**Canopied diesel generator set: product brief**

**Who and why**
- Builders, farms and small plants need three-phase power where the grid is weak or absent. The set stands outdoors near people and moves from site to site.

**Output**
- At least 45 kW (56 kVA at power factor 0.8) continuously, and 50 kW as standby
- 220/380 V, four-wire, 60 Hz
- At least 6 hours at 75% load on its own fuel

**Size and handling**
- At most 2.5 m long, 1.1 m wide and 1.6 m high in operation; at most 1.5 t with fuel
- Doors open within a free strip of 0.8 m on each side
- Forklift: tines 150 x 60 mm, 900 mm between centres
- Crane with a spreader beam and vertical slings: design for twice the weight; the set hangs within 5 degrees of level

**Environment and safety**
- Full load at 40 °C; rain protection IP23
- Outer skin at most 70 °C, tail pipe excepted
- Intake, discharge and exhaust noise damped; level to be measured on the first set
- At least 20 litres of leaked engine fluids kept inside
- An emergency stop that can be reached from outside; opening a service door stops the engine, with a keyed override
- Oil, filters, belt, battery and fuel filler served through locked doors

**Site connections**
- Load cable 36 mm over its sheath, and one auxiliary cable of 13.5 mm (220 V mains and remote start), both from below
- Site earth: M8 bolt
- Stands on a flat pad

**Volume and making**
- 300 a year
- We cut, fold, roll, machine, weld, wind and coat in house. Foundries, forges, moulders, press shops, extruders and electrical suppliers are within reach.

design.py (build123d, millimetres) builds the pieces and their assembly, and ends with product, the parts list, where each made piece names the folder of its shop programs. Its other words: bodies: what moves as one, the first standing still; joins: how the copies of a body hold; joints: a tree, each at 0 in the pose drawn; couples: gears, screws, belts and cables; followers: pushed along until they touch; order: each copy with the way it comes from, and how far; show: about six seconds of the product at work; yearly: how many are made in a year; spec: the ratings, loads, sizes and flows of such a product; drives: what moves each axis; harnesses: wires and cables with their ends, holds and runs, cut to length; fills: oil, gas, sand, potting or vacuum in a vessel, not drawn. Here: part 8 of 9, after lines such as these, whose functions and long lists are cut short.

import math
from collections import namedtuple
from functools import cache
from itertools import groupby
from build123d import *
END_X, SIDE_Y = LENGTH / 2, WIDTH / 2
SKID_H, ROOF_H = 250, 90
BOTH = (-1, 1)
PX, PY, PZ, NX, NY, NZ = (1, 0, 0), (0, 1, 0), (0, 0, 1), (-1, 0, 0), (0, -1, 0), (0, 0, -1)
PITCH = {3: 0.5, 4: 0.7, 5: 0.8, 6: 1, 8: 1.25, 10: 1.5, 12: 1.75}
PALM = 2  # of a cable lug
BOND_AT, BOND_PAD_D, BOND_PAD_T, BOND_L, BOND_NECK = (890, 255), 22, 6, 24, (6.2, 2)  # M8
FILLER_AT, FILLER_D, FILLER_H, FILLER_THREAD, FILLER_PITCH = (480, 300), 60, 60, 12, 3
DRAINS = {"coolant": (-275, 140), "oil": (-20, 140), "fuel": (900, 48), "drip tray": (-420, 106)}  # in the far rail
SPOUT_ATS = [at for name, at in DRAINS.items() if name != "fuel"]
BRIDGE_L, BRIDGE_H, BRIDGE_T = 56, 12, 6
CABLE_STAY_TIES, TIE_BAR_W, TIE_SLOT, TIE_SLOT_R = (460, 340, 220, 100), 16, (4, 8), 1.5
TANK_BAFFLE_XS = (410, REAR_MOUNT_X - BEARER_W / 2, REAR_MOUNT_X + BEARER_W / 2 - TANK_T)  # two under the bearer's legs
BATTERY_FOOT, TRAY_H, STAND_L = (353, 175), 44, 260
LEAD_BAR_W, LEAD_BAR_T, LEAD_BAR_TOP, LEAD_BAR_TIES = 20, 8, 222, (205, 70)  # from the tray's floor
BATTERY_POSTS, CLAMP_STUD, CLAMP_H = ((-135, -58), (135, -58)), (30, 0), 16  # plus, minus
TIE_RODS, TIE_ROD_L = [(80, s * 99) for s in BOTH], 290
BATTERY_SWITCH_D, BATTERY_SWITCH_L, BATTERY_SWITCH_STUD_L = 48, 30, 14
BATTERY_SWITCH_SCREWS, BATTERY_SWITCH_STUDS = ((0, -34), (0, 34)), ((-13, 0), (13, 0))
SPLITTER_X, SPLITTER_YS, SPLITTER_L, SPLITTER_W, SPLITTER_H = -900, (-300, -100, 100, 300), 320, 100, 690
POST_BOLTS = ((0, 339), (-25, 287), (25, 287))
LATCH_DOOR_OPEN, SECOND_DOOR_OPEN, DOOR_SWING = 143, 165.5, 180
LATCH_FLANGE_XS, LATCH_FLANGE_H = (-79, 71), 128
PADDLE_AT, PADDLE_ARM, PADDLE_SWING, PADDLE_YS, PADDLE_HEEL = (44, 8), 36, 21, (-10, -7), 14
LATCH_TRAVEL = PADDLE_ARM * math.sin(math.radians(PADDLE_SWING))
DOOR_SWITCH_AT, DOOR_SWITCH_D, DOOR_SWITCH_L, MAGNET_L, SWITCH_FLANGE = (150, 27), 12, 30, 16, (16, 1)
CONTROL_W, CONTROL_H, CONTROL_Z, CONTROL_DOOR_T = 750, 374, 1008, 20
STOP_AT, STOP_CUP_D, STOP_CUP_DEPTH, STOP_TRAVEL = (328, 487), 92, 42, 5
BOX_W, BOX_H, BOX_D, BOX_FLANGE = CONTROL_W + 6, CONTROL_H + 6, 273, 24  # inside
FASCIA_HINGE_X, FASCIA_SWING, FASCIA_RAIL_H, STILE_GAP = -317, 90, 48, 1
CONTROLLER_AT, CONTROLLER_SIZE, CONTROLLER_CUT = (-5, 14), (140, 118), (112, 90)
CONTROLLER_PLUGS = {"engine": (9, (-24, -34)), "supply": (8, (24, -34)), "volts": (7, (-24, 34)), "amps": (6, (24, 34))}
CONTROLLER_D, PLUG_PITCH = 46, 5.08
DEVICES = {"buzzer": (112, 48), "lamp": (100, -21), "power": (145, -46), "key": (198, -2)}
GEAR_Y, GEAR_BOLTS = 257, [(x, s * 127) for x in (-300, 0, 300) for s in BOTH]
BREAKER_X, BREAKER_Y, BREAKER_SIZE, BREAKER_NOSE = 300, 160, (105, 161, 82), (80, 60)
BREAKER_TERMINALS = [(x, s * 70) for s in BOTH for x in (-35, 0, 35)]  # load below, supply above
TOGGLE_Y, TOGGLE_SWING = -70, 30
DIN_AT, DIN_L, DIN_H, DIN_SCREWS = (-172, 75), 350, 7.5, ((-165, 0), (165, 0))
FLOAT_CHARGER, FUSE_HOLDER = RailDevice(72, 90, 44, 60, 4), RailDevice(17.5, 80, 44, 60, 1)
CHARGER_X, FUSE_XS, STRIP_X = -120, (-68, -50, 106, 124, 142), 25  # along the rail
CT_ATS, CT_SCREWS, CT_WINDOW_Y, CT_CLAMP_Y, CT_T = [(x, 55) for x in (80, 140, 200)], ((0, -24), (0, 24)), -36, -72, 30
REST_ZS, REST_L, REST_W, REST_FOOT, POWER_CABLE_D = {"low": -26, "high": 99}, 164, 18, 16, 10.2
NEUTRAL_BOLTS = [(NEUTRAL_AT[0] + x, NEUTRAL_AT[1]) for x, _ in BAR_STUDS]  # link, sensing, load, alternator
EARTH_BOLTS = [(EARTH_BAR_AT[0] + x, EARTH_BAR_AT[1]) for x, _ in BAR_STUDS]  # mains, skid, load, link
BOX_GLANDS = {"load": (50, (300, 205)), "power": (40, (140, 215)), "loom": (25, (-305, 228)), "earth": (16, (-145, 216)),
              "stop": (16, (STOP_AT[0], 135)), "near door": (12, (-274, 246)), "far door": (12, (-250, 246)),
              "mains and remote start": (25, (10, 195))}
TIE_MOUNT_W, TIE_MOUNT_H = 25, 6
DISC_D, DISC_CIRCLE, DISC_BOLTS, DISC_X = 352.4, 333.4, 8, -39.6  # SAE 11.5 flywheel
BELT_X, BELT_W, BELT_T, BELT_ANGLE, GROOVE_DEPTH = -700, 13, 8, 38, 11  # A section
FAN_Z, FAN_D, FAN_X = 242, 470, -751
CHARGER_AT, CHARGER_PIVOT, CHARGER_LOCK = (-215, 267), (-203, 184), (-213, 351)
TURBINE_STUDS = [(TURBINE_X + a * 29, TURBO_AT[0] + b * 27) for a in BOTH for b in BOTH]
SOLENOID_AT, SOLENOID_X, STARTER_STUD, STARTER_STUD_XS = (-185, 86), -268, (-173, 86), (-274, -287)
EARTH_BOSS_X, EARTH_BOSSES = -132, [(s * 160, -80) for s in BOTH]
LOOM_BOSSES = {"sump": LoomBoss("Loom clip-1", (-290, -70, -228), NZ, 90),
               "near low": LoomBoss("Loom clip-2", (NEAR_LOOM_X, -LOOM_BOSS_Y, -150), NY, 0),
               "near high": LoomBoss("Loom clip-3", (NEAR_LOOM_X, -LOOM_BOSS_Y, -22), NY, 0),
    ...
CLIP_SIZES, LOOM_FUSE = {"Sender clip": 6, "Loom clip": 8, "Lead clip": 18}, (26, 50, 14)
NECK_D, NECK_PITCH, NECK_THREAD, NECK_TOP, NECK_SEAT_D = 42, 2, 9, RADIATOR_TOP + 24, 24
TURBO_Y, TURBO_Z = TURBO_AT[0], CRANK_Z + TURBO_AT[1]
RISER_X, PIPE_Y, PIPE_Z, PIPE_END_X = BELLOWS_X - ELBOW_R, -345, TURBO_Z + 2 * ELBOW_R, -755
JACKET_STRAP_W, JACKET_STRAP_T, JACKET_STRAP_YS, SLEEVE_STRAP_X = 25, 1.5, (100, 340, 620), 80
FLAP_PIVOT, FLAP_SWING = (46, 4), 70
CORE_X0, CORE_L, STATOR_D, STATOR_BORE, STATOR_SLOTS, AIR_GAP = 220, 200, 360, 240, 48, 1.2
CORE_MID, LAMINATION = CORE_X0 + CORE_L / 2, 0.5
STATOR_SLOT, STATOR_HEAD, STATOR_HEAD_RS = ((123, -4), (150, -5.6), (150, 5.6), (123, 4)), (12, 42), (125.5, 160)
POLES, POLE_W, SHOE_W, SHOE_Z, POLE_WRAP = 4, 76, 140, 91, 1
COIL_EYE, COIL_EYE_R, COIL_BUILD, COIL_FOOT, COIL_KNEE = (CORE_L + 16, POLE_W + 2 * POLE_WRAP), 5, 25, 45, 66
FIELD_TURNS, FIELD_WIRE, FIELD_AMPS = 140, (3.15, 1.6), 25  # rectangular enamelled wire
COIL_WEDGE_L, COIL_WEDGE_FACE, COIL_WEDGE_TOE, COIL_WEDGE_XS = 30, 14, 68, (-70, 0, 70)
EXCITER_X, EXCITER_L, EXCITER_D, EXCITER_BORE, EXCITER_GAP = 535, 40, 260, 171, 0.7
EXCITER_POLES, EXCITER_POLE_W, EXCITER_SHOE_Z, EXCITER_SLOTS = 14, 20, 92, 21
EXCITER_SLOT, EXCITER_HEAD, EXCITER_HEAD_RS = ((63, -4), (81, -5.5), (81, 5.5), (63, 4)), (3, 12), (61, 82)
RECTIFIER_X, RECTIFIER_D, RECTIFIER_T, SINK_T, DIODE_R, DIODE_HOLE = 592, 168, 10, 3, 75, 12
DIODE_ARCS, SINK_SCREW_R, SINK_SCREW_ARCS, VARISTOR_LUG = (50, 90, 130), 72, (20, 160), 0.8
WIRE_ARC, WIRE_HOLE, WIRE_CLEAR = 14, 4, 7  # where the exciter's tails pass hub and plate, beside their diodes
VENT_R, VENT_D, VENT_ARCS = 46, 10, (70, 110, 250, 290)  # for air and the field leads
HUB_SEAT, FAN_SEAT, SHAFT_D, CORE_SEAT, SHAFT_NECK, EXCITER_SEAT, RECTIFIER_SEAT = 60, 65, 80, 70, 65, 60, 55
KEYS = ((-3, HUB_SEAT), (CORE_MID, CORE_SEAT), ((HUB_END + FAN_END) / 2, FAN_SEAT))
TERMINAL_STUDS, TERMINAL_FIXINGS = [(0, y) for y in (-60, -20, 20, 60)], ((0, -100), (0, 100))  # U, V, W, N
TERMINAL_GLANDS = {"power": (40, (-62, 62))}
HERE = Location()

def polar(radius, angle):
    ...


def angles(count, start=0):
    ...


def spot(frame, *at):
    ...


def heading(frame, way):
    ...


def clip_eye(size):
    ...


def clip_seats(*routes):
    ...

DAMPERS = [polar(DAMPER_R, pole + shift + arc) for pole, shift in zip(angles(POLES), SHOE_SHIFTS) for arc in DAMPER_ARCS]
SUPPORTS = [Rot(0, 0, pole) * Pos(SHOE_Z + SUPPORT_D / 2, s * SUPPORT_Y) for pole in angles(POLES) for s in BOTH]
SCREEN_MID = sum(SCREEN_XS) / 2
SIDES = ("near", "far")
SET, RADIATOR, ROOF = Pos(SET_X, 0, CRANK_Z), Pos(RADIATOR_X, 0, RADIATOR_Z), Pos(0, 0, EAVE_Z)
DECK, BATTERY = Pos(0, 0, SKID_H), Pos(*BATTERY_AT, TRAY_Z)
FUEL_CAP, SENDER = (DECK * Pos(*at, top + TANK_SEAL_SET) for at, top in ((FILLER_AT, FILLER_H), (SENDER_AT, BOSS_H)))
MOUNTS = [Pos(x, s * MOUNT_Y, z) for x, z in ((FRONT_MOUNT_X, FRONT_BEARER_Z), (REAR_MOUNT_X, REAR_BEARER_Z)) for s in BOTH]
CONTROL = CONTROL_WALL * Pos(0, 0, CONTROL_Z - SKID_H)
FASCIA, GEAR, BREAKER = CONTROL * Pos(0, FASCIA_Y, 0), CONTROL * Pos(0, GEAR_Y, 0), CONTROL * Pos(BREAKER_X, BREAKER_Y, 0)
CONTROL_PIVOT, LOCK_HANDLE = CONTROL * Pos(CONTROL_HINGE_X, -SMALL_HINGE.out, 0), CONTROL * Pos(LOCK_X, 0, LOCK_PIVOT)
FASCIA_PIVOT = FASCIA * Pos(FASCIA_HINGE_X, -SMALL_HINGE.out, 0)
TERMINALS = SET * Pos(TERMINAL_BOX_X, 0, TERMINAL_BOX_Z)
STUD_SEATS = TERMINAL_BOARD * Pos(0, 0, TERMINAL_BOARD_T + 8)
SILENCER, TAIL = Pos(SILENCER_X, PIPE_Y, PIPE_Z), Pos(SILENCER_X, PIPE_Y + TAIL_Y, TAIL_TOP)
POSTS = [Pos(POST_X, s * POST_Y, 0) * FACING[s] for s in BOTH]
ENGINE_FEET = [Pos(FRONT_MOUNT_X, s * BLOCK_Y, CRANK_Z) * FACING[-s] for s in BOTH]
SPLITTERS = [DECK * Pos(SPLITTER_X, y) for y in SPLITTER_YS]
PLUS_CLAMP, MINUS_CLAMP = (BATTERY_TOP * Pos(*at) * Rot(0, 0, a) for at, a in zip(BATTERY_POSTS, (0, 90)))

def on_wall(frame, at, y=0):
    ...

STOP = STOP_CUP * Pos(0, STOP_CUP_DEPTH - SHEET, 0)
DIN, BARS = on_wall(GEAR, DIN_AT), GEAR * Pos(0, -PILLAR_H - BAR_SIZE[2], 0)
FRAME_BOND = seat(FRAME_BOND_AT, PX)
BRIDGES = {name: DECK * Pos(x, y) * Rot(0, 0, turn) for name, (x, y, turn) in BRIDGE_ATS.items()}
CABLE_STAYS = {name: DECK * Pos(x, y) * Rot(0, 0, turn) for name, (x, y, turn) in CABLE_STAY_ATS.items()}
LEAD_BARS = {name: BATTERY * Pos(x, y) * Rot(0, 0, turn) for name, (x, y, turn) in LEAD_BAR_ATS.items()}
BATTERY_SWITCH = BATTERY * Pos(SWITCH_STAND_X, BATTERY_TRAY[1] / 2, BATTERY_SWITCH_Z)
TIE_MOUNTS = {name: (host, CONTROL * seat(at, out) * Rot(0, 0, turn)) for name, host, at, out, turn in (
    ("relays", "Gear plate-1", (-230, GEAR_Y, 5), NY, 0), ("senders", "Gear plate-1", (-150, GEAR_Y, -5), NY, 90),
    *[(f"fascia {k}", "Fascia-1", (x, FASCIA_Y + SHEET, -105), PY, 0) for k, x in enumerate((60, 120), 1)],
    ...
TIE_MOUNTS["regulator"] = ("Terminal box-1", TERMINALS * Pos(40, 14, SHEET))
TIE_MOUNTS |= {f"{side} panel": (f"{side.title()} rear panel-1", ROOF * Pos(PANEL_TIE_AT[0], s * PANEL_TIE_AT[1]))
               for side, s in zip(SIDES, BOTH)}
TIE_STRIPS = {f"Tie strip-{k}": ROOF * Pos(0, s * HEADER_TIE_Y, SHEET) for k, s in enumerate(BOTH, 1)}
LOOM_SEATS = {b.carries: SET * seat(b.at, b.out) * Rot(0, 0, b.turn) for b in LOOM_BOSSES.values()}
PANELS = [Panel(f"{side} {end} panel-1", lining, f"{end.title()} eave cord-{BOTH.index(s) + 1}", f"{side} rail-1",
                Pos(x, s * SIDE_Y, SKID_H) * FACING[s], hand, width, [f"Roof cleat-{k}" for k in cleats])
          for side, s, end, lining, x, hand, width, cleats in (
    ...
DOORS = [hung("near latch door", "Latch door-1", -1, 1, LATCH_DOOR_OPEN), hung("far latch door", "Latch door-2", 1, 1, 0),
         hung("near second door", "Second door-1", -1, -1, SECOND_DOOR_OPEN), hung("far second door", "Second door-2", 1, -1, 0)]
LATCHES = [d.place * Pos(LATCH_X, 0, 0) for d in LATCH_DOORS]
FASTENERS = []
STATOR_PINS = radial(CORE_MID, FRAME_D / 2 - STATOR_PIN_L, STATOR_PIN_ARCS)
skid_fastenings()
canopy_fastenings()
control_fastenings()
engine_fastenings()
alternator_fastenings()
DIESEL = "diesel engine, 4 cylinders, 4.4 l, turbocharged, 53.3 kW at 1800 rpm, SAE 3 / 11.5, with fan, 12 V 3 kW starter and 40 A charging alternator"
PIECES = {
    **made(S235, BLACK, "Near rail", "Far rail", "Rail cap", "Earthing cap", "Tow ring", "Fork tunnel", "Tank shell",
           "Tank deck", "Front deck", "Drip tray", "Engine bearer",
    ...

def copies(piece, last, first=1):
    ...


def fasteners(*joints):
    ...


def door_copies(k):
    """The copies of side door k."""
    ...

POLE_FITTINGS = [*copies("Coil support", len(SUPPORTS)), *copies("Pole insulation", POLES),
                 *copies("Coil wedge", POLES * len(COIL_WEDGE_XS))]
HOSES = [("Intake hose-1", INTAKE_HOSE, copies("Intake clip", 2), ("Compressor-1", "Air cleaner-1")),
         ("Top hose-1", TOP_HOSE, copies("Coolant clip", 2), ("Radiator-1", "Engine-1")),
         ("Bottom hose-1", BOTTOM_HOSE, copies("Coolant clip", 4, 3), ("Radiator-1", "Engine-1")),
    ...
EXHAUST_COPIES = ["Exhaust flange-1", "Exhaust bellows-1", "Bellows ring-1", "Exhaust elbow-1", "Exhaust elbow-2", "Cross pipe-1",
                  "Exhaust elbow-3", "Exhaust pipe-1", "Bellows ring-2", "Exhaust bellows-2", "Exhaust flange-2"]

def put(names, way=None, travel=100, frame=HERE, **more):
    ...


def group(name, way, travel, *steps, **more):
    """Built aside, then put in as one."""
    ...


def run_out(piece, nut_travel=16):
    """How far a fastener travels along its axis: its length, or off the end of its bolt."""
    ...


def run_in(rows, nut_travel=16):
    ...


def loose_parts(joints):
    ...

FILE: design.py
def tighten(*joints, nut_travel=16):
    return run_in(loose_parts(joints), nut_travel)


def one_by_one(rows, further=0, then=lambda at: []):
    """Fasteners in tight places go in one by one; then gives the rest of the way from where one sits."""
    return [{"put": [f.name], "path": [heading(f.place, (0, 0, run_out(f.piece) + further)), *then(f.place.position)]} for f in rows]


def reach_in(*joints, **way):
    return one_by_one(loose_parts(joints), **way)


def inboard(at):
    return [[0, math.copysign(35, -at.Y), 0]]


def to_open_end(at):
    """Along a side panel's foot to beyond the battery, and on beside the panel."""
    return [[math.copysign(END_X - 250, at.X) - at.X, 0, 0], *inboard(at), [math.copysign(300, at.X), 0, 0]]


def nuts_on(*hosts):
    return run_in([f for f in FASTENERS if f.host in hosts])


def wall_nuts(wall):
    """Those in an end wall's corner channels come in sideways."""
    nuts = [f for f in FASTENERS if f.host == wall]
    return one_by_one([f for f in nuts if f.joint == wall], then=inboard) + run_in([f for f in nuts if f.joint != wall])


def post_bolts(k):
    """They come down behind the sill."""
    rows, count = loose_parts([f"post {k}"]), len(POST_BOLTS)
    return one_by_one(rows[:count], then=lambda at: [[0, 0, 100]]) + run_in(rows[count:], 120)


def mounts_on(host, rows="", then=lambda at: []):
    return [{"put": [f"Tie mount-{k}"], "path": [heading(place, (0, 0, 30)), *then(place.position)]}
            for k, (name, (own, place)) in enumerate(TIE_MOUNTS.items(), 1) if own == host and name.startswith(rows)]


def with_nuts(name, way, travel, *steps):
    return group(name.lower().replace("-", " "), way, travel, put(name), nuts_on(name), *steps)


def skid_order():
    return [
        put("Near rail-1"), nuts_on("Near rail-1"), put(copies("Fork tunnel", 2), PY), with_nuts("Far rail-1", PY, 100),
        put(copies("Tow ring", 2), NY), put(copies("Tow ring", 4, 3) + copies("Drain boss", len(DRAINS)) + copies("Drain guard", 2), PY),
        put(["Rail cap-1", "Rail cap-3"], NX), put(["Earthing cap-1", "Rail cap-2"], PX),
        put("Tank shell-1", PZ, 250), put(copies("Tank baffle", len(TANK_BAFFLE_XS)), PZ, 200), put("Drip tray-1", PZ, 200),
        put(["Suction pipe-1"], PZ, 220),
        with_nuts("Tank deck-1", PZ, 200, put(["Filler neck-1", "Sender boss-1", "Earth stud-1", "Dip tube-1"], PZ, 160),
                  put(copies("Tie bridge", len(BRIDGES)) + copies("Cable stay", len(CABLE_STAYS)), PZ),
                  put(["Gland socket M50-1", "Gland socket M25-1"], NZ)),
        put(copies("Radiator leg", 2), PZ, 200), put(copies("Radiator pad", 2), PZ),
        with_nuts("Front deck-1", PZ, 200), with_nuts("Engine bearer-1", PZ, 250), with_nuts("Alternator bearer-1", PZ, 150),
        put(copies("Sill", 2) + copies("Post plate", 2), PZ, 250), with_nuts("Battery stand-1", PZ, 150), put("Battery tray-1", PZ),
        put(copies("Lead bar", len(LEAD_BARS)), PZ, 150), with_nuts("Switch stand-1", PZ, 150),
        put(copies("Drain washer", len(DRAINS)), PY), put([*copies("Drain spout", len(SPOUT_ATS)), "Fuel cock-1"], PY),
        put(copies("Drain washer", 2 * len(DRAINS), len(DRAINS) + 1), PY), put(copies("Drain plug", len(DRAINS)), PY),
        put(copies("Drain washer", 2 * len(DRAINS) + 2, 2 * len(DRAINS) + 1), NY, 40), put(["Hose tail-1", "Oil hose tail-1"], NY, 40),
        put("Sender seal-1", PZ), put(["Fuel cap-1", "Fuel cap seal-1"], PZ),
        put("Level sender-1", PZ, 300),
        *[put([f"Mount base-{k}", f"Mount-{k}", f"Mount bell-{k}"], PZ) for k in range(1, len(MOUNTS) + 1)],
        put("Earth plate-1", PX), put(copies("Rivet", 2), PX, 20)]


def rotor_order():
    wedges = [put(copies("Coil wedge", POLES * (row + 1), POLES * row + 1), PX, CORE_L + 40) for row in range(len(COIL_WEDGE_XS))]
    return [
        put("Shaft-1"), put("Key-2", PZ),
        group("poles", PX, 450, put("Rotor core-1"), put("Damper plate-1", NX), put("Damper plate-2", PX),
              put(copies("Damper bar", len(DAMPERS)), PX, 220), put(copies("Coil support", len(SUPPORTS)), PX, 250),
              put(copies("Pole insulation", POLES), in_place="wound"), put(copies("Field coil", POLES), in_place="wound"), *wedges),
        put("Key-3", PZ, 200), put("Alternator fan-1", NX, 150), put("Key-1", PZ, 200), put("Coupling hub-1", NX),
        group("exciter armature", PX, 150, put("Exciter rotor core-1"), put("Exciter rotor winding-1", in_place="wound")),
        group("rectifier", PX, 100, put("Rectifier hub-1"), *[with_nuts(plate, PX, 100) for plate in copies("Rectifier plate", 2)],
              put(copies("Varistor", 2), PX), tighten("rectifier")), put("Circlip-1", PX),
        put(["Bearing inner-1", "Bearing outer-1"], PX),
        put("Coupling disc-2", NX), put("Coupling disc-1", NX), put("Clamp ring-1", NX), tighten("hub")]


def stator_order():
    return [
        put("Frame shell-1"), put("Frame ring-1", NX), put("Frame ring-2", PX),
        put("Alternator foot-1", NZ, 150), put("Earth stud-2", PX, 40), tighten("frame bond"),
        with_nuts("Terminal box seat-1", PZ, 100), put(copies("Lifting lug", 2), PZ),
        group("wound stator", NX, 400, put("Stator core-1"), put(copies("Slot liner", STATOR_SLOTS), PX, CORE_L + 20),
              put("Stator winding-1", in_place="wound"), put(copies("Slot wedge", STATOR_SLOTS), PX, CORE_L + 70)),
        *[put(f"Stator pin-{k}", PZ, frame=pin) for k, pin in enumerate(STATOR_PINS, 1)],
        put("Adaptor-1", NX), reach_in("adaptor"),
        with_nuts("Terminal box-1", PZ, 100, tighten("terminal glands"), mounts_on("Terminal box-1")), tighten("terminal box"),
        put("Lead grommet-1", in_place="threaded"),
        group("terminal board", PZ, 150, put("Terminal board-1"), tighten("terminal studs")), put("Regulator board-1", PZ, 150),
        tighten("terminal board", "regulator")]


def alternator_order():
    """The rotor is lowered by its hub into the upright stator; the finished machine is tested before it meets the engine."""
    return [
        *stator_order(),
        group("end shield", PX, 150, put("End shield-1"), put("Bearing O-ring-1", in_place="threaded"),
              group("exciter field", NX, 100, put("Exciter stator core-1"),
                    put(copies("Exciter field coil", EXCITER_POLES), in_place="wound"))), tighten("end shield"),
        group("rotor", NX, 700, *rotor_order()),
        put("Inlet cover band-1", PX, 150), with_nuts("Inlet cover disc-1", PX, 100), tighten("inlet cover", "inlet disc")]


def through_the_outlets(joint):
    """The discs are bolted last, through the adaptor's air outlets; strips in the air gap centre the rotor until then."""
    steps = []
    for f in loose_parts([joint]):
        at = f.place.position - SET.position
        y, z = (math.copysign(v, side) for v, side in zip(polar(DISC_CIRCLE / 2, 180 / DISC_BOLTS), (at.Y, at.Z)))
        stops = [at, Vector(20, at.Y, at.Z), Vector(20, y, z), Vector(SCREEN_MID, y, z), Vector(SCREEN_MID, 2 * y, z)]
        steps.append({"put": [f.name], "path": [heading(HERE, b - a) for a, b in zip(stops, stops[1:]) if (b - a).length > 1]})
    return steps


ENGINE_COPIES = [f"{piece}-1" for piece, data in PIECES.items() if data.get("bought") == DIESEL]
ENGINE_COPIES += ["Charge clip-2", *copies("Turbine nut", len(TURBINE_STUDS), 2)]


def set_order():
    feet = [group(f"engine foot {k}", PY, 200, put(f"Engine foot-{k}"),
                  put(copies("Foot gusset", 2 * k, 2 * k - 1), PY, frame=foot), frame=foot)
            for k, foot in enumerate(ENGINE_FEET, 1)]
    return [
        put(ENGINE_COPIES), tighten("manifold"), reach_in("charger"),
        put("Fan belt-1", in_place="wound"),  # laid over the pulleys with the charging alternator swung in
        *feet, tighten("engine feet"), put(f"Drain washer-{2 * len(DRAINS) + 3}", PY), put("Oil cock-1", PY),
        *[put(b.carries, (0, math.copysign(1, b.at[1]), 0)) for b in LOOM_BOSSES.values()], tighten("loom clips"),
        group("alternator", PX, 100, *alternator_order()), reach_in("housing"), through_the_outlets("flywheel"),
        put("Outlet screen-1", NY, 150), put("Outlet screen-2", PY, 150), tighten("screens"),
        group("air cleaner", PZ, 400, put("Cleaner bracket-1"), put(copies("Cleaner gusset", 2), PZ, 150),
              put(["Cleaner gusset-3", "Cleaner stay-1"], NZ, 150),
              put(["Air cleaner-1", "Cleaner element-1", "Cleaner cover-1"], PZ), tighten("cleaner")),
        tighten("cleaner bracket"), reach_in("cleaner stay")]


def services_order():
    pipe = [put(name, way) for name, way in zip(EXHAUST_COPIES, (None, NX, NX, NX, PZ, NY, NY, NX, NX, NX, NX))]
    silencer = [
        put("Silencer shell-1"), *[with_nuts(saddle, PZ, 150) for saddle in copies("Silencer saddle", 2)],
        group("silencer core", PY, 600, put("Second baffle-1"), put(copies("Perforated tube", 2), PY, 350),
              put("Packing liner-2", PY, 250), put("Silencer packing-2", PY, 250)),
        group("lined baffle", NY, 450, put("First baffle-1"), put("Packing liner-1", PY), put("Silencer packing-1", PY, 250),
              put("Packing ring-1", PY)),
        put("Silencer inlet-1", PX, 200), put(copies("Inlet gusset", 2), PX, 150), put("Exhaust flange-3", PX),
        put("Tail pipe-1", PZ), put("Silencer cap-1", NY), put("Silencer cap-2", PY)]
    return [
        group("cooling pack", NX, 800, put("Radiator-1"), put("Radiator cap-1", PZ), put("Radiator side-1", NY),
              put("Radiator side-2", PY), put("Radiator plate-1", NY), reach_in("radiator sides"),
              with_nuts("Fan shroud-1", PX, 100), reach_in("shroud")), reach_in("radiator feet"),
        with_nuts("Near fan guard-1", NY, 500),
        with_nuts("Far fan guard-1", PY, 500, put("Overflow bottle-1", PY), tighten("bottle")),
        put("Belt guard-1", NY, 200), tighten("fan guards", "belt guard"),
        *[put(clip, PZ, 130 if "Coolant" in clip else 40, place) for _, route, clips, _ in HOSES
          for clip, place in zip(clips, clip_seats(route))],
        *[put(tube, in_place="threaded") for tube, *_ in HOSES],  # each is pushed on with its clips loose on it
        put(["Battery switch-1", "Battery switch knob-1"], NY), tighten("battery switch"),
        put("Battery-1", path=[[0, 0, TRAY_H + 10], [0, -300, 0]]), put(copies("Tie rod", 2), PZ, TIE_ROD_L),
        put("Battery clamp-1", PZ, 30), tighten("battery"),
        put(["Plus clamp-1", "Minus clamp-1"], PZ), tighten("battery leads"), put("Terminal boot-1", PZ),
        put("Exhaust gasket-1", PZ, 200), group("exhaust pipe", PZ, 200, *pipe, put("Exhaust lagging-1", in_place="wound")),
        reach_in("turbine flange", then=lambda at: [[0, 0, math.copysign(20, at.Z - TURBO_Z)], [0, -300, 0]]),
        with_nuts("Bulkhead-1", NX, 550, put(copies("Bulkhead foam", 2), PX)), reach_in("bulkhead", further=40),
        *[put(f"Pipe closer-{k}", path=[[-10, 0, 0], [0, 0, s * 50], [-550, 0, 0]]) for k, s in ((1, 1), (2, -1))],
        tighten("pipe closers"),
        put("Exhaust gasket-2", NX), group("silencer", NX, 550, *silencer),
        reach_in("silencer flange", then=lambda at: [[0, 0, math.copysign(40, at.Z - PIPE_Z)]]), reach_in("silencer", further=34),
        put("Silencer jacket-1", in_place="opened"),
        put([*copies("Jacket strap", len(JACKET_STRAP_YS)), "Sleeve strap-1"], in_place="wound"),
        group("splitters", NX, 400, put("Splitter lid-1"), put(copies("Splitter shell", 2 * len(SPLITTERS)), NZ),
              put(copies("Splitter slab", len(SPLITTERS)), NZ, SPLITTER_H + 10)),
        reach_in("splitters", then=lambda at: [[-300, 0, 0]])]


def control_box_order():
    outside = heading(CONTROL, NY)
    bars = [*[with_nuts(bar, outside, 200) for bar in copies("Busbar", 2)], put("Neutral link-1", outside, 200)]
    on_rail = [put(name, NX, DIN_L, DIN) for name in ("Float charger-1", *copies("Fuse holder", 2), "Terminal strip-1",
                                                      *copies("Fuse holder", len(FUSE_XS), 3))[::-1]]
    return [
        put("Control box-1"), *[with_nuts(rail, outside, 120) for rail in copies("Fascia rail", 2)],
        put("Control box side-1", NY), put("Control box side-2", PY), put(copies("Fascia stile", 2), outside),
        mounts_on("Control box-1", ("back", "floor", "bond", "ceiling", "loop"), lambda at: [[0, 0, CONTROL_Z - at.Z], [BOX_D, 0, 0]]),
        mounts_on("Control box-1", ("under", "across", "down")), tighten("box glands", nut_travel=80),
        group("switchgear", outside, 300, put("Gear plate-1"), with_nuts("Breaker bracket-1", outside, 100),
              put(copies("Cable rest", len(REST_ZS)), outside), nuts_on("Gear plate-1"), mounts_on("Gear plate-1"),
              put(["Breaker-1", "Breaker toggle-1"], outside),
              put(["DIN rail-1", *copies("Current transformer", 3), "Relay board-1"], outside, 250),
              tighten("gear", "relay board"), *on_rail, *bars, tighten("bars")), tighten("gear plate"),
        group("fascia", outside, 150, put("Fascia-1"), nuts_on("Fascia-1"), mounts_on("Fascia-1"), tighten("fascia bonds"),
              put(["Controller-1", "Buzzer-1", "Alarm lamp-1", "Fuel gauge-1"], outside),
              put(["Power switch-1", "Power knob-1"], outside), put(["Key switch-1", "Switch key-1"], outside), tighten("devices"),
              with_nuts("Hinge plate-1", NY, 50),
              *[put([f"Small hinge frame leaf-{k}", f"Small hinge door leaf-{k}"], outside) for k in (3, 4)],
              tighten("fascia leaves", "fascia jamb")),
        put("Breaker cover-1", outside), tighten("dead front", "fascia")]


def control_order():
    outside, inside = heading(CONTROL, NY), heading(CONTROL, PY)
    return [
        put("Control wall-1"), wall_nuts("Control wall-1"),
        group("door stop", inside, 100, put("Door stop frame-1"), put(fasteners("box studs"), outside, 16),
              put("Stop frame side-1", NY), put("Stop frame side-2", PY)),
        put("Control door gasket-1", outside),
        group("control door", outside, 100, put("Control door-1"), nuts_on("Control door-1"), put("Window pane-1", outside),
              put("Window rubber-1", in_place="threaded"),
              put(["Lock housing-1", "Lock handle-1"], outside), tighten("lock", "control door bond"),
              *[put([f"Small hinge frame leaf-{k}", f"Small hinge door leaf-{k}"], outside) for k in (1, 2)],
              tighten("control door leaves")),
        tighten("control door jamb"), put("Lock cam-1", inside), tighten("lock cam"),
        group("control box", inside, 100, *control_box_order()),
        reach_in("control box", then=lambda at: [[0, 0, 15 if at.Z > CONTROL_Z else -60], [-BOX_D - 30, 0, 0]]),
        group("emergency stop", outside, 120, put("Stop cup-1"), put(["Stop switch-1", "Stop button-1"], outside),
              tighten("stop switch")), tighten("stop cup"), put(fasteners("box glands plugs"), NZ, 30)]


def canopy_order():
    posts = [group(f"post {k}", PZ, 150, put(f"Post-{k}"), put(f"Post cap-{k}", PZ),
                   group(f"striker {k}", NY, 100, put(f"Striker bracket-{k}"), put(f"Striker-{k}", NY, frame=post), frame=post),
                   nuts_on(f"Post-{k}"), put(f"Post lining-{k}", PY, frame=post), put(fasteners(f"post {k} caps"), PY, frame=post))
             + post_bolts(k) for k, post in enumerate(POSTS, 1)]
    panels = [group(f"side panel {k}", NY, 100, put(p.name), nuts_on(p.name), *[with_nuts(cleat, PZ, 50) for cleat in p.cleats],
                    put(p.lining, PY, frame=p.place), put(p.cord, PZ), mounts_on(p.name), frame=p.place)
              + reach_in(p.name, then=to_open_end) for k, p in enumerate(PANELS, 1)]
    beam = group("lifting beam", None, 0, put("Lifting beam-1"), put(copies("Lifting eye", 2) + copies("Beam pad", 2), PZ),
                 path=[[0, 0, -5], [END_X + 100, 0, 0]])
    strips = [put(name, path=[[0, 0, 2], *inboard(place.position), [0, 0, -ROOF_H]]) for name, place in TIE_STRIPS.items()]
    eaves = [put(copies("Eave lining", 2 * k, 2 * k - 1), path=[[0, -s * 60, 0], [0, 0, -150]]) for k, s in enumerate(BOTH, 1)]
    return [
        *posts, *panels, tighten("deck glands"), put(fasteners("deck glands plugs"), NZ, 30),
        group("outlet wall", NX, 100, put("Outlet wall-1"), wall_nuts("Outlet wall-1")),
        reach_in("Outlet wall-1", then=lambda at: [[0, 0, -40], *inboard(at)]),
        reach_in("outlet wall foot", further=70, then=lambda at: [[-100, 0, 0]]), tighten("saddle ends"),
        put("Outlet panel-1", NX), tighten("outlet panel"),
        group("control end", PX, 350, *control_order()), reach_in("Control wall-1", then=inboard),
        reach_in("control wall foot", further=70),
        reach_in("earth stud", further=140, then=lambda at: [[-380, 0, 0], [0, 300, 0]]),
        reach_in("terminal nuts", further=60, then=lambda at: [[0, 150, 0], [0, 0, 500]]),
        reach_in("engine terminals", then=lambda at: [[0, math.copysign(90, at.Y), 0], [0, 0, 200]]),
        put("Terminal lid-1", path=[[0, 0, 30], [0, 200, 0], [0, 0, 500]]), reach_in("terminal lid", further=160),
        put("Inlet gasket-1", PX), group("inlet panel", PX, 120, put("Inlet panel-1"), put("Inlet baffle-1", NX)),
        tighten("inlet panel"),
        *[door_order(k, DOORS[k - 1]) for k in (3, 4, 1, 2)],
        put(copies("Roof seal", 2), PZ),
        with_nuts("Roof-1", PZ, 200, beam, nuts_on("Lifting beam-1"), *strips, put(copies("Door switch", len(DOORS)), NZ, 50),
                  reach_in("door switches", further=DOOR_SWITCH_L, then=lambda at: [*inboard(at), [0, 0, -ROOF_H]]),
                  *eaves, put(["Front roof lining-1", "Rear roof lining-1", "Beam lining-1"], NZ, 150), put(fasteners("beam caps"), NZ)),
        tighten("roof"),
        put("Hatch gasket-1", PZ), put("Roof hatch-1", PZ), tighten("hatch"), put(["Rain cap collar-1", "Rain flap-1"], PZ),
        put(copies("Door seal", 2), in_place="threaded")]


def door_order(k, door):
    parts, inside, outside = door_copies(k), heading(door.place, PY), heading(door.place, NY)
    steps, last = [put(door.pan), nuts_on(door.pan), *[put(parts[what], inside) for what in ("rail", "retainers", "hood")]], []
    steps += [put(parts["magnet"], PZ, 30), tighten(f"{door.name} magnet", nut_travel=40)]
    if door.hand > 0:  # the latch is swung in, bolt first, once the door hangs
        swing = {"at": spot(LATCHES[k - 1], LATCH_FLANGE_XS[1], 0, 0), "axis": PZ, "angle": 60}
        last = put(parts["closure"] + [f"Latch paddle-{k}", f"Latch bolt-{k}"], outside, turn=swing) + tighten(f"{door.name} latch")
    else:
        steps += [put(parts["closure"][0], inside), put(parts["closure"][1], NX, frame=door.place)]
    steps += [put([f"Hinge frame leaf-{n}", f"Hinge door leaf-{n}"], outside, 15) for n in (2 * k - 1, 2 * k)]
    steps += [reach_in(f"{door.name} leaves",
                       then=lambda at: [heading(door.place, move) for move in ((30 * door.hand, 0, 0), (0, 150, 0))]),
              put(parts["foam"], inside, 150), put(parts["hood foam"], inside, 150)]
    round_the_jamb = reach_in(f"{door.name} jamb", then=lambda at: [heading(door.wall, (12 * door.hand, 0, 0)), *inboard(at)])
    return group(door.name, NY, 100, *steps, frame=door.wall) + round_the_jamb + last


ORDER = sum([*skid_order(), group("generating set", PZ, 300, *set_order()),
             reach_in("engine mounts", "alternator mounts", further=40), *services_order(),
             *canopy_order()], [])


# ================================================================ what moves
def joint(name, frame, axis, span=None, on="frame", kind="hinge", **more):
    return {"name": name, "type": kind, "on": on, "moves": name, "at": spot(frame, 0, 0, 0), "axis": heading(frame, axis),
            **({"range": list(span)} if span else {}), **more}


DOOR_AFTER = {"near latch door": {"near paddle": PADDLE_SWING}, "far latch door": {"far paddle": PADDLE_SWING},
              "near second door": {}, "far second door": {"far paddle": PADDLE_SWING, "far latch door": 120}}

BODIES = {
    "frame": ["Near rail-1"],
    "crank": ["Crankshaft-1", "Shaft-1", *copies("Key", len(KEYS)), "Circlip-1", *copies("Coupling disc", 2), "Clamp ring-1", "Coupling hub-1",
              "Alternator fan-1", "Rotor core-1", *copies("Damper plate", 2), *copies("Damper bar", len(DAMPERS)),
              *POLE_FITTINGS, *copies("Field coil", POLES), "Exciter rotor core-1", "Exciter rotor winding-1", "Rectifier hub-1",
              *copies("Rectifier plate", 2), *copies("Varistor", 2), "Bearing inner-1", *fasteners("hub", "flywheel", "rectifier")],
    "fan": ["Fan pulley-1", "Cooling fan-1"], "charger": ["Charger pulley-1"],
    **{d.name: sum(door_copies(k).values(), []) + fasteners(f"{d.name} leaves", f"{d.name} latch", f"{d.name} magnet")
       for k, d in enumerate(DOORS, 1)},
    **{f"{side} {part}": [f"Latch {part}-{k}"] for k, side in enumerate(SIDES, 1) for part in ("paddle", "bolt")},
    "control door": ["Control door-1", "Window rubber-1", "Window pane-1", "Lock housing-1", *copies("Small hinge door leaf", 2),
                     *fasteners("control door leaves", "lock", "control door bond")],
    "lock": ["Lock handle-1", "Lock cam-1", *fasteners("lock cam")],
    "fascia": ["Fascia-1", "Controller-1", "Buzzer-1", "Alarm lamp-1", "Fuel gauge-1", "Power switch-1", "Key switch-1",
               *copies("Small hinge door leaf", 4, 3), *fasteners("fascia leaves", "fascia bonds", "devices"),
               *[f"Tie mount-{k}" for k, (host, _) in enumerate(TIE_MOUNTS.values(), 1) if host == "Fascia-1"]],
    **{f"fascia screw {k}": [f.name] for k, f in enumerate(loose_parts(["fascia"]), 1)},
    "battery switch": ["Battery switch knob-1"],
    "stop button": ["Stop button-1"], "breaker": ["Breaker toggle-1"], "key": ["Switch key-1"], "power": ["Power knob-1"],
    "rain flap": ["Rain flap-1"], "fuel cap": ["Fuel cap-1", "Fuel cap seal-1"], "radiator cap": ["Radiator cap-1"],
}
JOINTS = [
    joint("crank", SET, PX), joint("fan", SET * Pos(BELT_X, 0, FAN_Z), PX), joint("charger", SET * Pos(BELT_X, *CHARGER_AT), PX),
    *[joint(d.name, d.pivot, (0, 0, -d.hand), (-d.angle, DOOR_SWING - d.angle), holds_by="hand", after=DOOR_AFTER[d.name])
      for d in DOORS],
    *[joint(f"{side} paddle", latch * Pos(*PADDLE_AT), PZ, (0, PADDLE_SWING), f"{side} latch door", holds_by="hand")
      for side, latch in zip(SIDES, LATCHES)],  # the latch's own spring brings it back
    *[joint(f"{side} bolt", latch * Pos(50, 44, 0), NX, (0, LATCH_TRAVEL), f"{side} latch door", "slide")
      for side, latch in zip(SIDES, LATCHES)],
    joint("control door", CONTROL_PIVOT, NZ, (0, DOOR_SWING), holds_by="hand",
          after={"lock": 90, "near second door": -SECOND_DOOR_OPEN}),
    joint("lock", LOCK_HANDLE, PY, (0, 90), "control door", holds_by=["Lock housing-1", "Lock handle-1"]),
    *[joint(f"fascia screw {k}", f.place, PZ, (0, 360 * 10), kind="screw", pitch=PITCH[5], comes_out=True)
      for k, f in enumerate(loose_parts(["fascia"]), 1)],
    joint("fascia", FASCIA_PIVOT, NZ, (0, FASCIA_SWING), holds_by="hand",
          after={"lock": 90, "near second door": -SECOND_DOOR_OPEN, "control door": 120, "fascia screw 1": 360 * 10,
                 "fascia screw 2": 360 * 10}),
    joint("battery switch", BATTERY_SWITCH, PY, (0, 90), holds_by=["Battery switch-1", "Battery switch knob-1"]),
    joint("stop button", STOP, PY, (0, STOP_TRAVEL), kind="slide", holds_by=["Stop switch-1", "Stop button-1"]),
    joint("breaker", BREAKER * Pos(0, TOGGLE_Y, 0), NX, (0, TOGGLE_SWING), holds_by=["Breaker-1", "Breaker toggle-1"]),
    joint("key", on_wall(FASCIA, DEVICES["key"]), PY, (0, 90), "fascia", holds_by=["Key switch-1", "Switch key-1"]),
    joint("power", on_wall(FASCIA, DEVICES["power"]), PY, (0, 90), "fascia", holds_by=["Power switch-1", "Power knob-1"]),
    joint("rain flap", on_wall(TAIL, FLAP_PIVOT), PY, (0, FLAP_SWING), holds_by="load"),
    joint("fuel cap", FUEL_CAP, PZ, (0, 360 * FILLER_THREAD / FILLER_PITCH), kind="screw",
          pitch=FILLER_PITCH, comes_out=True),
    joint("radiator cap", RADIATOR * Pos(0, 0, NECK_TOP), PZ, (0, 360 * NECK_THREAD / NECK_PITCH), kind="screw",
          pitch=NECK_PITCH, comes_out=True),
]


# ================================================================ wiring
PHASES = {"L1": "brown", "L2": "black", "L3": "grey", "N": "blue"}
LINES, LINE_AMPS = list(PHASES)[:3], 85
ON_SKID = {"after": "@control end"}  # what leaves the control box is wired on the bench, and led on once the box stands


def end(copy, by, frame, at, out, row=None, **more):
    return {"on": copy, "by": by, "at": spot(frame, *at), "out": heading(frame, Vector(out).normalized()),
            **({"row": heading(frame, row)} if row else {}), **more}


def rail_end(copy, device, x, side, first=1, last=1):
    """The clamps above (1) or below (-1) a device on the rail, from pole to pole."""
    pitch = device.width / device.poles
    at = (x + (first + last - 1 - device.poles) / 2 * pitch, -DIN_H - device.shoulder / 2, side * device.height / 2)
    return end(copy, "ferrule", DIN, at, (0, 0, side), PX, pitch=pitch)


def fuse_end(k, side):
    return rail_end(f"Fuse holder-{k}", FUSE_HOLDER, FUSE_XS[k - 1], side)


def controller_end(name):
    ways, (x, z) = CONTROLLER_PLUGS[name]
    return end("Controller-1", f"pluggable {PLUG_PITCH} {ways}", on_wall(FASCIA, CONTROLLER_AT), (x, CONTROLLER_D, z), PY, PX,
               keyed=f"coding key on way {list(CONTROLLER_PLUGS).index(name) + 1}")


def bar_end(at, out):
    """A lug on a bar, under the bolt that stands there."""
    place = on_wall(BARS, at)
    bolt = min(loose_parts(["bars"]), key=lambda f: (f.place.position - place.position).length)
    return end(bolt.name, "ring M8", place, (0, 0, 0), out, NY)


def hold(frame, at, along, **more):
    return {"at": spot(frame, *at), "along": heading(frame, Vector(along).normalized()), **more}


def ties(row):
    return [name for name in TIE_MOUNTS if name.startswith(row)]


def spaced(holds, length):
    """The holds in turn, with one free length between each two."""
    return [stop for name in holds for stop in (length, name)][1:]


def mount_ties(bundle, *names):
    return {name: hold(TIE_MOUNTS[name][1], (0, 0, TIE_MOUNT_H + bundle / 2), PX,
                       tie=f"Tie mount-{list(TIE_MOUNTS).index(name) + 1}") for name in names}


def bridge_ties(bundle, *names):
    return {name: hold(BRIDGES[name], (0, 0, BRIDGE_H + bundle / 2), PX, tie=f"Tie bridge-{list(BRIDGES).index(name) + 1}")
            for name in names}


def stay_ties(bundle, name):
    stay = f"Cable stay-{list(CABLE_STAYS).index(name) + 1}"
    return {f"stay {k}": hold(CABLE_STAYS[name], (0, -bundle / 2, z), PZ, tie=stay, **ON_SKID)
            for k, z in enumerate(CABLE_STAY_TIES, 1)}


def bar_ties(bundle, name):
    """No lead lies between its bar and the alternator: the plus lead is on its bar's face, the minus lead along an edge."""
    bar = f"Lead bar-{list(LEAD_BARS).index(name) + 1}"
    at = {"plus": (0, LEAD_BAR_T + bundle / 2), "minus": (-(LEAD_BAR_W + bundle) / 2, LEAD_BAR_T / 2)}[name]
    return {f"bar {k}": hold(LEAD_BARS[name], (*at, z), PZ, tie=bar) for k, z in enumerate(LEAD_BAR_TIES, 1)}


def clip_holds(*names, **more):
    holds = {}
    for name in names:
        clip = LOOM_BOSSES[name].carries
        x, z = clip_eye(CLIP_SIZES[clip.partition("-")[0]])
        holds[name] = hold(LOOM_SEATS[clip], (x, 0, z), PY, by=clip, **more)
    return holds


def gland_hold(joint, holes, name, **more):
    gland = loose_parts([joint])[2 * list(holes).index(name)]
    return hold(gland.place, (0, 0, 9), PZ, by=gland.name, **more)


def run(frame, *via, **more):
    return {"via": [spot(frame, *stop) if isinstance(stop, tuple) else stop for stop in via], **more}


def on_skid(things):
    return {name: {**thing, **ON_SKID} for name, thing in things.items()}


def lead(name, after, net, wire, amps, start, finish, way, holds=None):
    """One wire from a to b."""
    return {"name": name, "after": after, "ends": {"a": start, "b": finish}, "holds": holds or {}, "runs": [way],
            "wires": [[net, "a.1", "b.1", wire, amps]]}


def rotor_leads():
    """Each phase of the exciter feeds a diode on either plate; the plates feed the four pole coils in series."""
    head, plate, nose = EXCITER_X + EXCITER_L + sum(EXCITER_HEAD), RECTIFIER_X + RECTIFIER_T, CORE_MID + COIL_EYE[0] / 2
    tag, leads = plate + SINK_T + 12, []
    for k, diode in enumerate(f.name for f in FASTENERS if f.piece == "Diode"):
        spoke = SET * Rot(180 * (k // 3) + DIODE_ARCS[k % 3], 0, 0)
        leads.append(lead(f"Exciter lead {k + 1}", "@rectifier", "UVW"[k % 3], "1.5 mm2 silicone white", 14,
                          end("Exciter rotor winding-1", "solder", spoke, (head, *polar(DIODE_R, WIRE_ARC)), PX),
                          end(diode, "solder", spoke, (tag, DIODE_R, 1), PZ),
                          run(spoke, "a", 40, (plate + SINK_T, *polar(DIODE_R, WIRE_ARC)), "b")))
    for k, (net, colour, coil, arcs) in enumerate((("ROTOR+", "red", 1, [VENT_ARCS[0]] * 3),
                                                   ("ROTOR-", "black", POLES, (VENT_ARCS[3], 315, 340))), 1):
        vent, band, root = (SET * Rot(arc, 0, 0) for arc in arcs)
        leads.append(lead(f"Field lead {k}", "@rectifier", net, f"6 mm2 silicone {colour}", FIELD_AMPS,
                          end(f"Rectifier plate-{k}", "solder", vent, (plate + SINK_T, DIODE_R, 0), (1, -1, 0)),
                          end(f"Field coil-{coil}", "weld", root, (nose + 11, 53, 0), (1, -1, 0)),
                          run(vent, "a", 59, (tag - 4, 60, 0), (plate - 3, VENT_R, 0), "hub", 44, "core", (44, 50)[k - 1], "band", 62, "b",
                              cover="sleeve"),
                          {"hub": hold(vent, (EXCITER_X + EXCITER_L + 2, VENT_R, 0), NX, by="glue", on="Exciter rotor core-1"),
                           "core": hold(vent, (EXCITER_X - 2, VENT_R, 0), NX, by="glue", on="Exciter rotor core-1"),
                           "band": hold(band, (492, SHAFT_NECK / 2 + 3.5, 0), NX, by="tape", on="Shaft-1")}))
    for k in range(1, POLES):  # the links lie on the coils' noses, taped down and varnished with them
        pole, x = SET * Rot(90 * k, 0, 0), nose + COIL_BUILD
        leads.append(lead(f"Pole link {k}", "@poles", f"POLE{k}", "6 mm2 silicone white", FIELD_AMPS,
                          end(f"Field coil-{k}", "weld", pole, (x, 82, -10), (1, 0, 3)),
                          end(f"Field coil-{k + 1}", "weld", pole, (x, -10, 82), (1, 3, 0)),
                          run(pole, "a", 47, "first", 56, "second", 47, "b"),
                          {"first": hold(pole, (x + 3, 73, 35), (0, -1, 2), by="tape", on=f"Field coil-{k}"),
                           "second": hold(pole, (x + 3, 35, 73), (0, -2, 1), by="tape", on=f"Field coil-{k + 1}")}))
    return leads


def coil_end(k, across):
    """A tail of the exciter's field coil k; the coils lie in series, wound left and right in turn."""
    return end(f"Exciter field coil-{k}", "solder", SET * Rot(angles(EXCITER_POLES)[k - 1], 0, 0),
               (EXCITER_X - 10, across, EXCITER_SHOE_Z + 12), NX)


def stator_leads():
    head, top = CORE_X0 + CORE_L + sum(STATOR_HEAD), STATOR_HEAD_RS[1]
    leads = []
    for net, (_, y), length in zip(PHASES, TERMINAL_STUDS, (165, 155, 155, 165)):
        root = (head - 12, 0.55 * y, math.sqrt(top ** 2 - (0.55 * y) ** 2))
        leads.append(lead(f"Stator lead {net}", "@terminal board", net, f"25 mm2 silicone {PHASES[net]}", LINE_AMPS,
                          end("Stator winding-1", "weld", SET, root, PZ),
                          end(terminal_stud(net), "ring M8", STUD_SEATS, (0, y, 0), (1, -y / 150, 0), PZ),
                          run(SET, "a", length, (*root[:2], 240), "b")))
    for k in range(1, EXCITER_POLES):
        leads.append(lead(f"Coil link {k}", "@exciter field", f"COIL{k}", "1 mm2 silicone white", 2, coil_end(k, -6),
                          coil_end(k + 1, 6), run(SET, "a", 55, "b")))
    return leads + [{
        "name": "Regulator", "after": "@end shield",
        "ends": {"board": {"board": "Regulator board-1", "ref": "J1"}, "plus": coil_end(1, 0), "minus": coil_end(EXCITER_POLES, 0),
                 "taps": end("Stator winding-1", "solder", SET, (head, -40, 130), PX, PY, pitch=6)},
        "holds": {"lacing": hold(SET, (head - 10, 0, top + 3), PX, by="tape", on="Stator winding-1"), **mount_ties(6.6, "regulator")},
        "runs": [run(SET, "board", 54, "regulator", 100, (445, 8, 220), (447, 2, 200), (448, 0, 172), "lacing"),
                 run(SET, "lacing", 80, (495, -20, 150), "taps"), run(SET, "lacing", 95, (497, 0, 135), "plus"),
                 run(SET, "lacing", 110, (497, 25, 130), "minus")],
        "wires": [["L1", "taps.1", "board.1", "1 mm2 silicone brown", 2], ["N", "taps.2", "board.2", "1 mm2 silicone blue", 2],
                  ["FIELD+", "board.3", "plus.1", "1 mm2 silicone red", 2],
                  ["FIELD-", "board.4", "minus.1", "1 mm2 silicone black", 2]]}]


def terminal_stud(net):
    return fasteners("terminal studs")[list(PHASES).index(net)]


def power_cables():
    ends = {"N out": bar_end(NEUTRAL_BOLTS[3], (3, 0, -4))}
    holds = {"alternator gland": gland_hold("terminal glands", TERMINAL_GLANDS, "power", **ON_SKID),
             "box gland": gland_hold("box glands", BOX_GLANDS, "power")}
    runs = [run(HERE, "alternator gland", 525, (680, 245, 785), (790, 250, 705), (890, 175, 700), "box gland", cover="conduit 29"),
            run(CONTROL, "box gland", 205, (75, 214, -115), "N out")]
    for net, (_, y), length in zip(PHASES, TERMINAL_STUDS, (285, 230, 180, 131)):
        ends[f"{net} in"] = end(terminal_stud(net), "ring M8", STUD_SEATS, (0, y, PALM), NX, PZ, **ON_SKID)
        runs.append(run(TERMINALS, f"{net} in", length, (y / 5 - 58, y + 15, 60), "alternator gland"))
    for net, (x, _), (pole, top), (rise, arch) in zip(LINES, CT_ATS, BREAKER_TERMINALS[3:], ((195, 310), (182, 285), (195, 265))):
        ends[f"{net} out"] = end("Breaker-1", "ring M8", BREAKER, (pole, -24, top), PZ, NY)
        holds |= {f"{net} {level}": hold(GEAR, (x, CT_WINDOW_Y, z), PZ, tie=f"Cable rest-{k}")
                  for k, (level, z) in enumerate(REST_ZS.items(), 1)}
        runs.append(run(CONTROL, "box gland", rise, f"{net} low", 125, f"{net} high", arch, (x + 25, GEAR_Y + CT_WINDOW_Y - 12, 150),
                        (BREAKER_X + pole - 20, 140, 150), f"{net} out"))
    return {"name": "Power", "after": "@switchgear", "ends": ends, "holds": holds, "runs": runs,
            "wires": [[net, f"{net} in.1", f"{net} out.1", f"35 mm2 silicone {colour}", LINE_AMPS]
                      for net, colour in PHASES.items()]}


def earth_and_battery_leads():
    """Each has a free loop where it crosses from the skid to the set, which rocks on its mounts."""
    earth, heavy, stay = "16 mm2 flex green-yellow", "50 mm2 flex black", stay_ties(7.4, "earth")
    switch = [end("Battery switch-1", "ring M8", BATTERY_SWITCH, (x, BATTERY_SWITCH_L, z), (x, 0, 0), PY) for x, z in BATTERY_SWITCH_STUDS]
    return [
        lead("Skid earth", "@switchgear", "PE", earth, 0, bar_end(EARTH_BOLTS[1], NZ),
             end("Earth stud-1", "ring M8", DECK, (*BOND_AT, BOND_PAD_T + PALM), PX, PZ, **ON_SKID),
             run(HERE, "a", 98, "gland", 150, (935, -135, 765), *spaced(ties("under"), 133), 135, *spaced(stay, 121), 135, "b"),
             {"gland": gland_hold("box glands", BOX_GLANDS, "earth"), **mount_ties(7.4, *ties("under")), **stay}),
        lead("Frame earth", "@generating set", "PE", earth, 0,
             end("Earth stud-2", "ring M8", FRAME_BOND, (0, 0, BOND_PAD_T), PX, PZ),
             end("Earth stud-1", "ring M8", DECK, (*BOND_AT, BOND_PAD_T), NX, PZ),
             run(HERE, "a", 275, (745, 260, 350), (800, 262, 272), "b")),
        lead("Battery plus", "Mount-1", "BATTERY", heavy, 40,
             end("Plus clamp-1", "ring M8", PLUS_CLAMP, (*CLAMP_STUD, CLAMP_H), PX, PZ, after="Plus clamp-1"),
             end("Starter-1", "ring M8", SET, (STARTER_STUD_XS[0], *STARTER_STUD), NZ, NX, after="@generating set"),
             run(HERE, "a", 350, (610, -335, 600), (540, -290, 605), (465, -288, 595), "bar 1", 136, "bar 2", 173, "plus 1", 114,
                 "plus 2", 290, (100, -170, 270), "starter lead", 230, "b", cover="conduit 14"),
             bar_ties(18, "plus") | bridge_ties(18, "plus 1", "plus 2") | clip_holds("starter lead", after="@generating set")),
        lead("Battery minus", "Minus clamp-1", "MINUS", heavy, 40,
             end("Minus clamp-1", "ring M8", MINUS_CLAMP, (*CLAMP_STUD, CLAMP_H), (1, -1, 0), PZ), switch[1],
             run(HERE, "a", 235, (850, -285, 615), (865, -225, 675), "b")),
        lead("Engine return", "Battery switch-1", "GND", heavy, 40, switch[0],
             end("Engine-1", "ring M8", SET, (EARTH_BOSS_X, *EARTH_BOSSES[0]), NZ, NX),
             run(HERE, "a", 390, (650, -222, 712), (535, -226, 640), "bar 1", 136, "bar 2", 175, "minus 1", 111,
                 "minus 2", 285, (215, -162, 295), "b"), bar_ties(11.6, "minus") | bridge_ties(11.6, "minus 1", "minus 2"))]
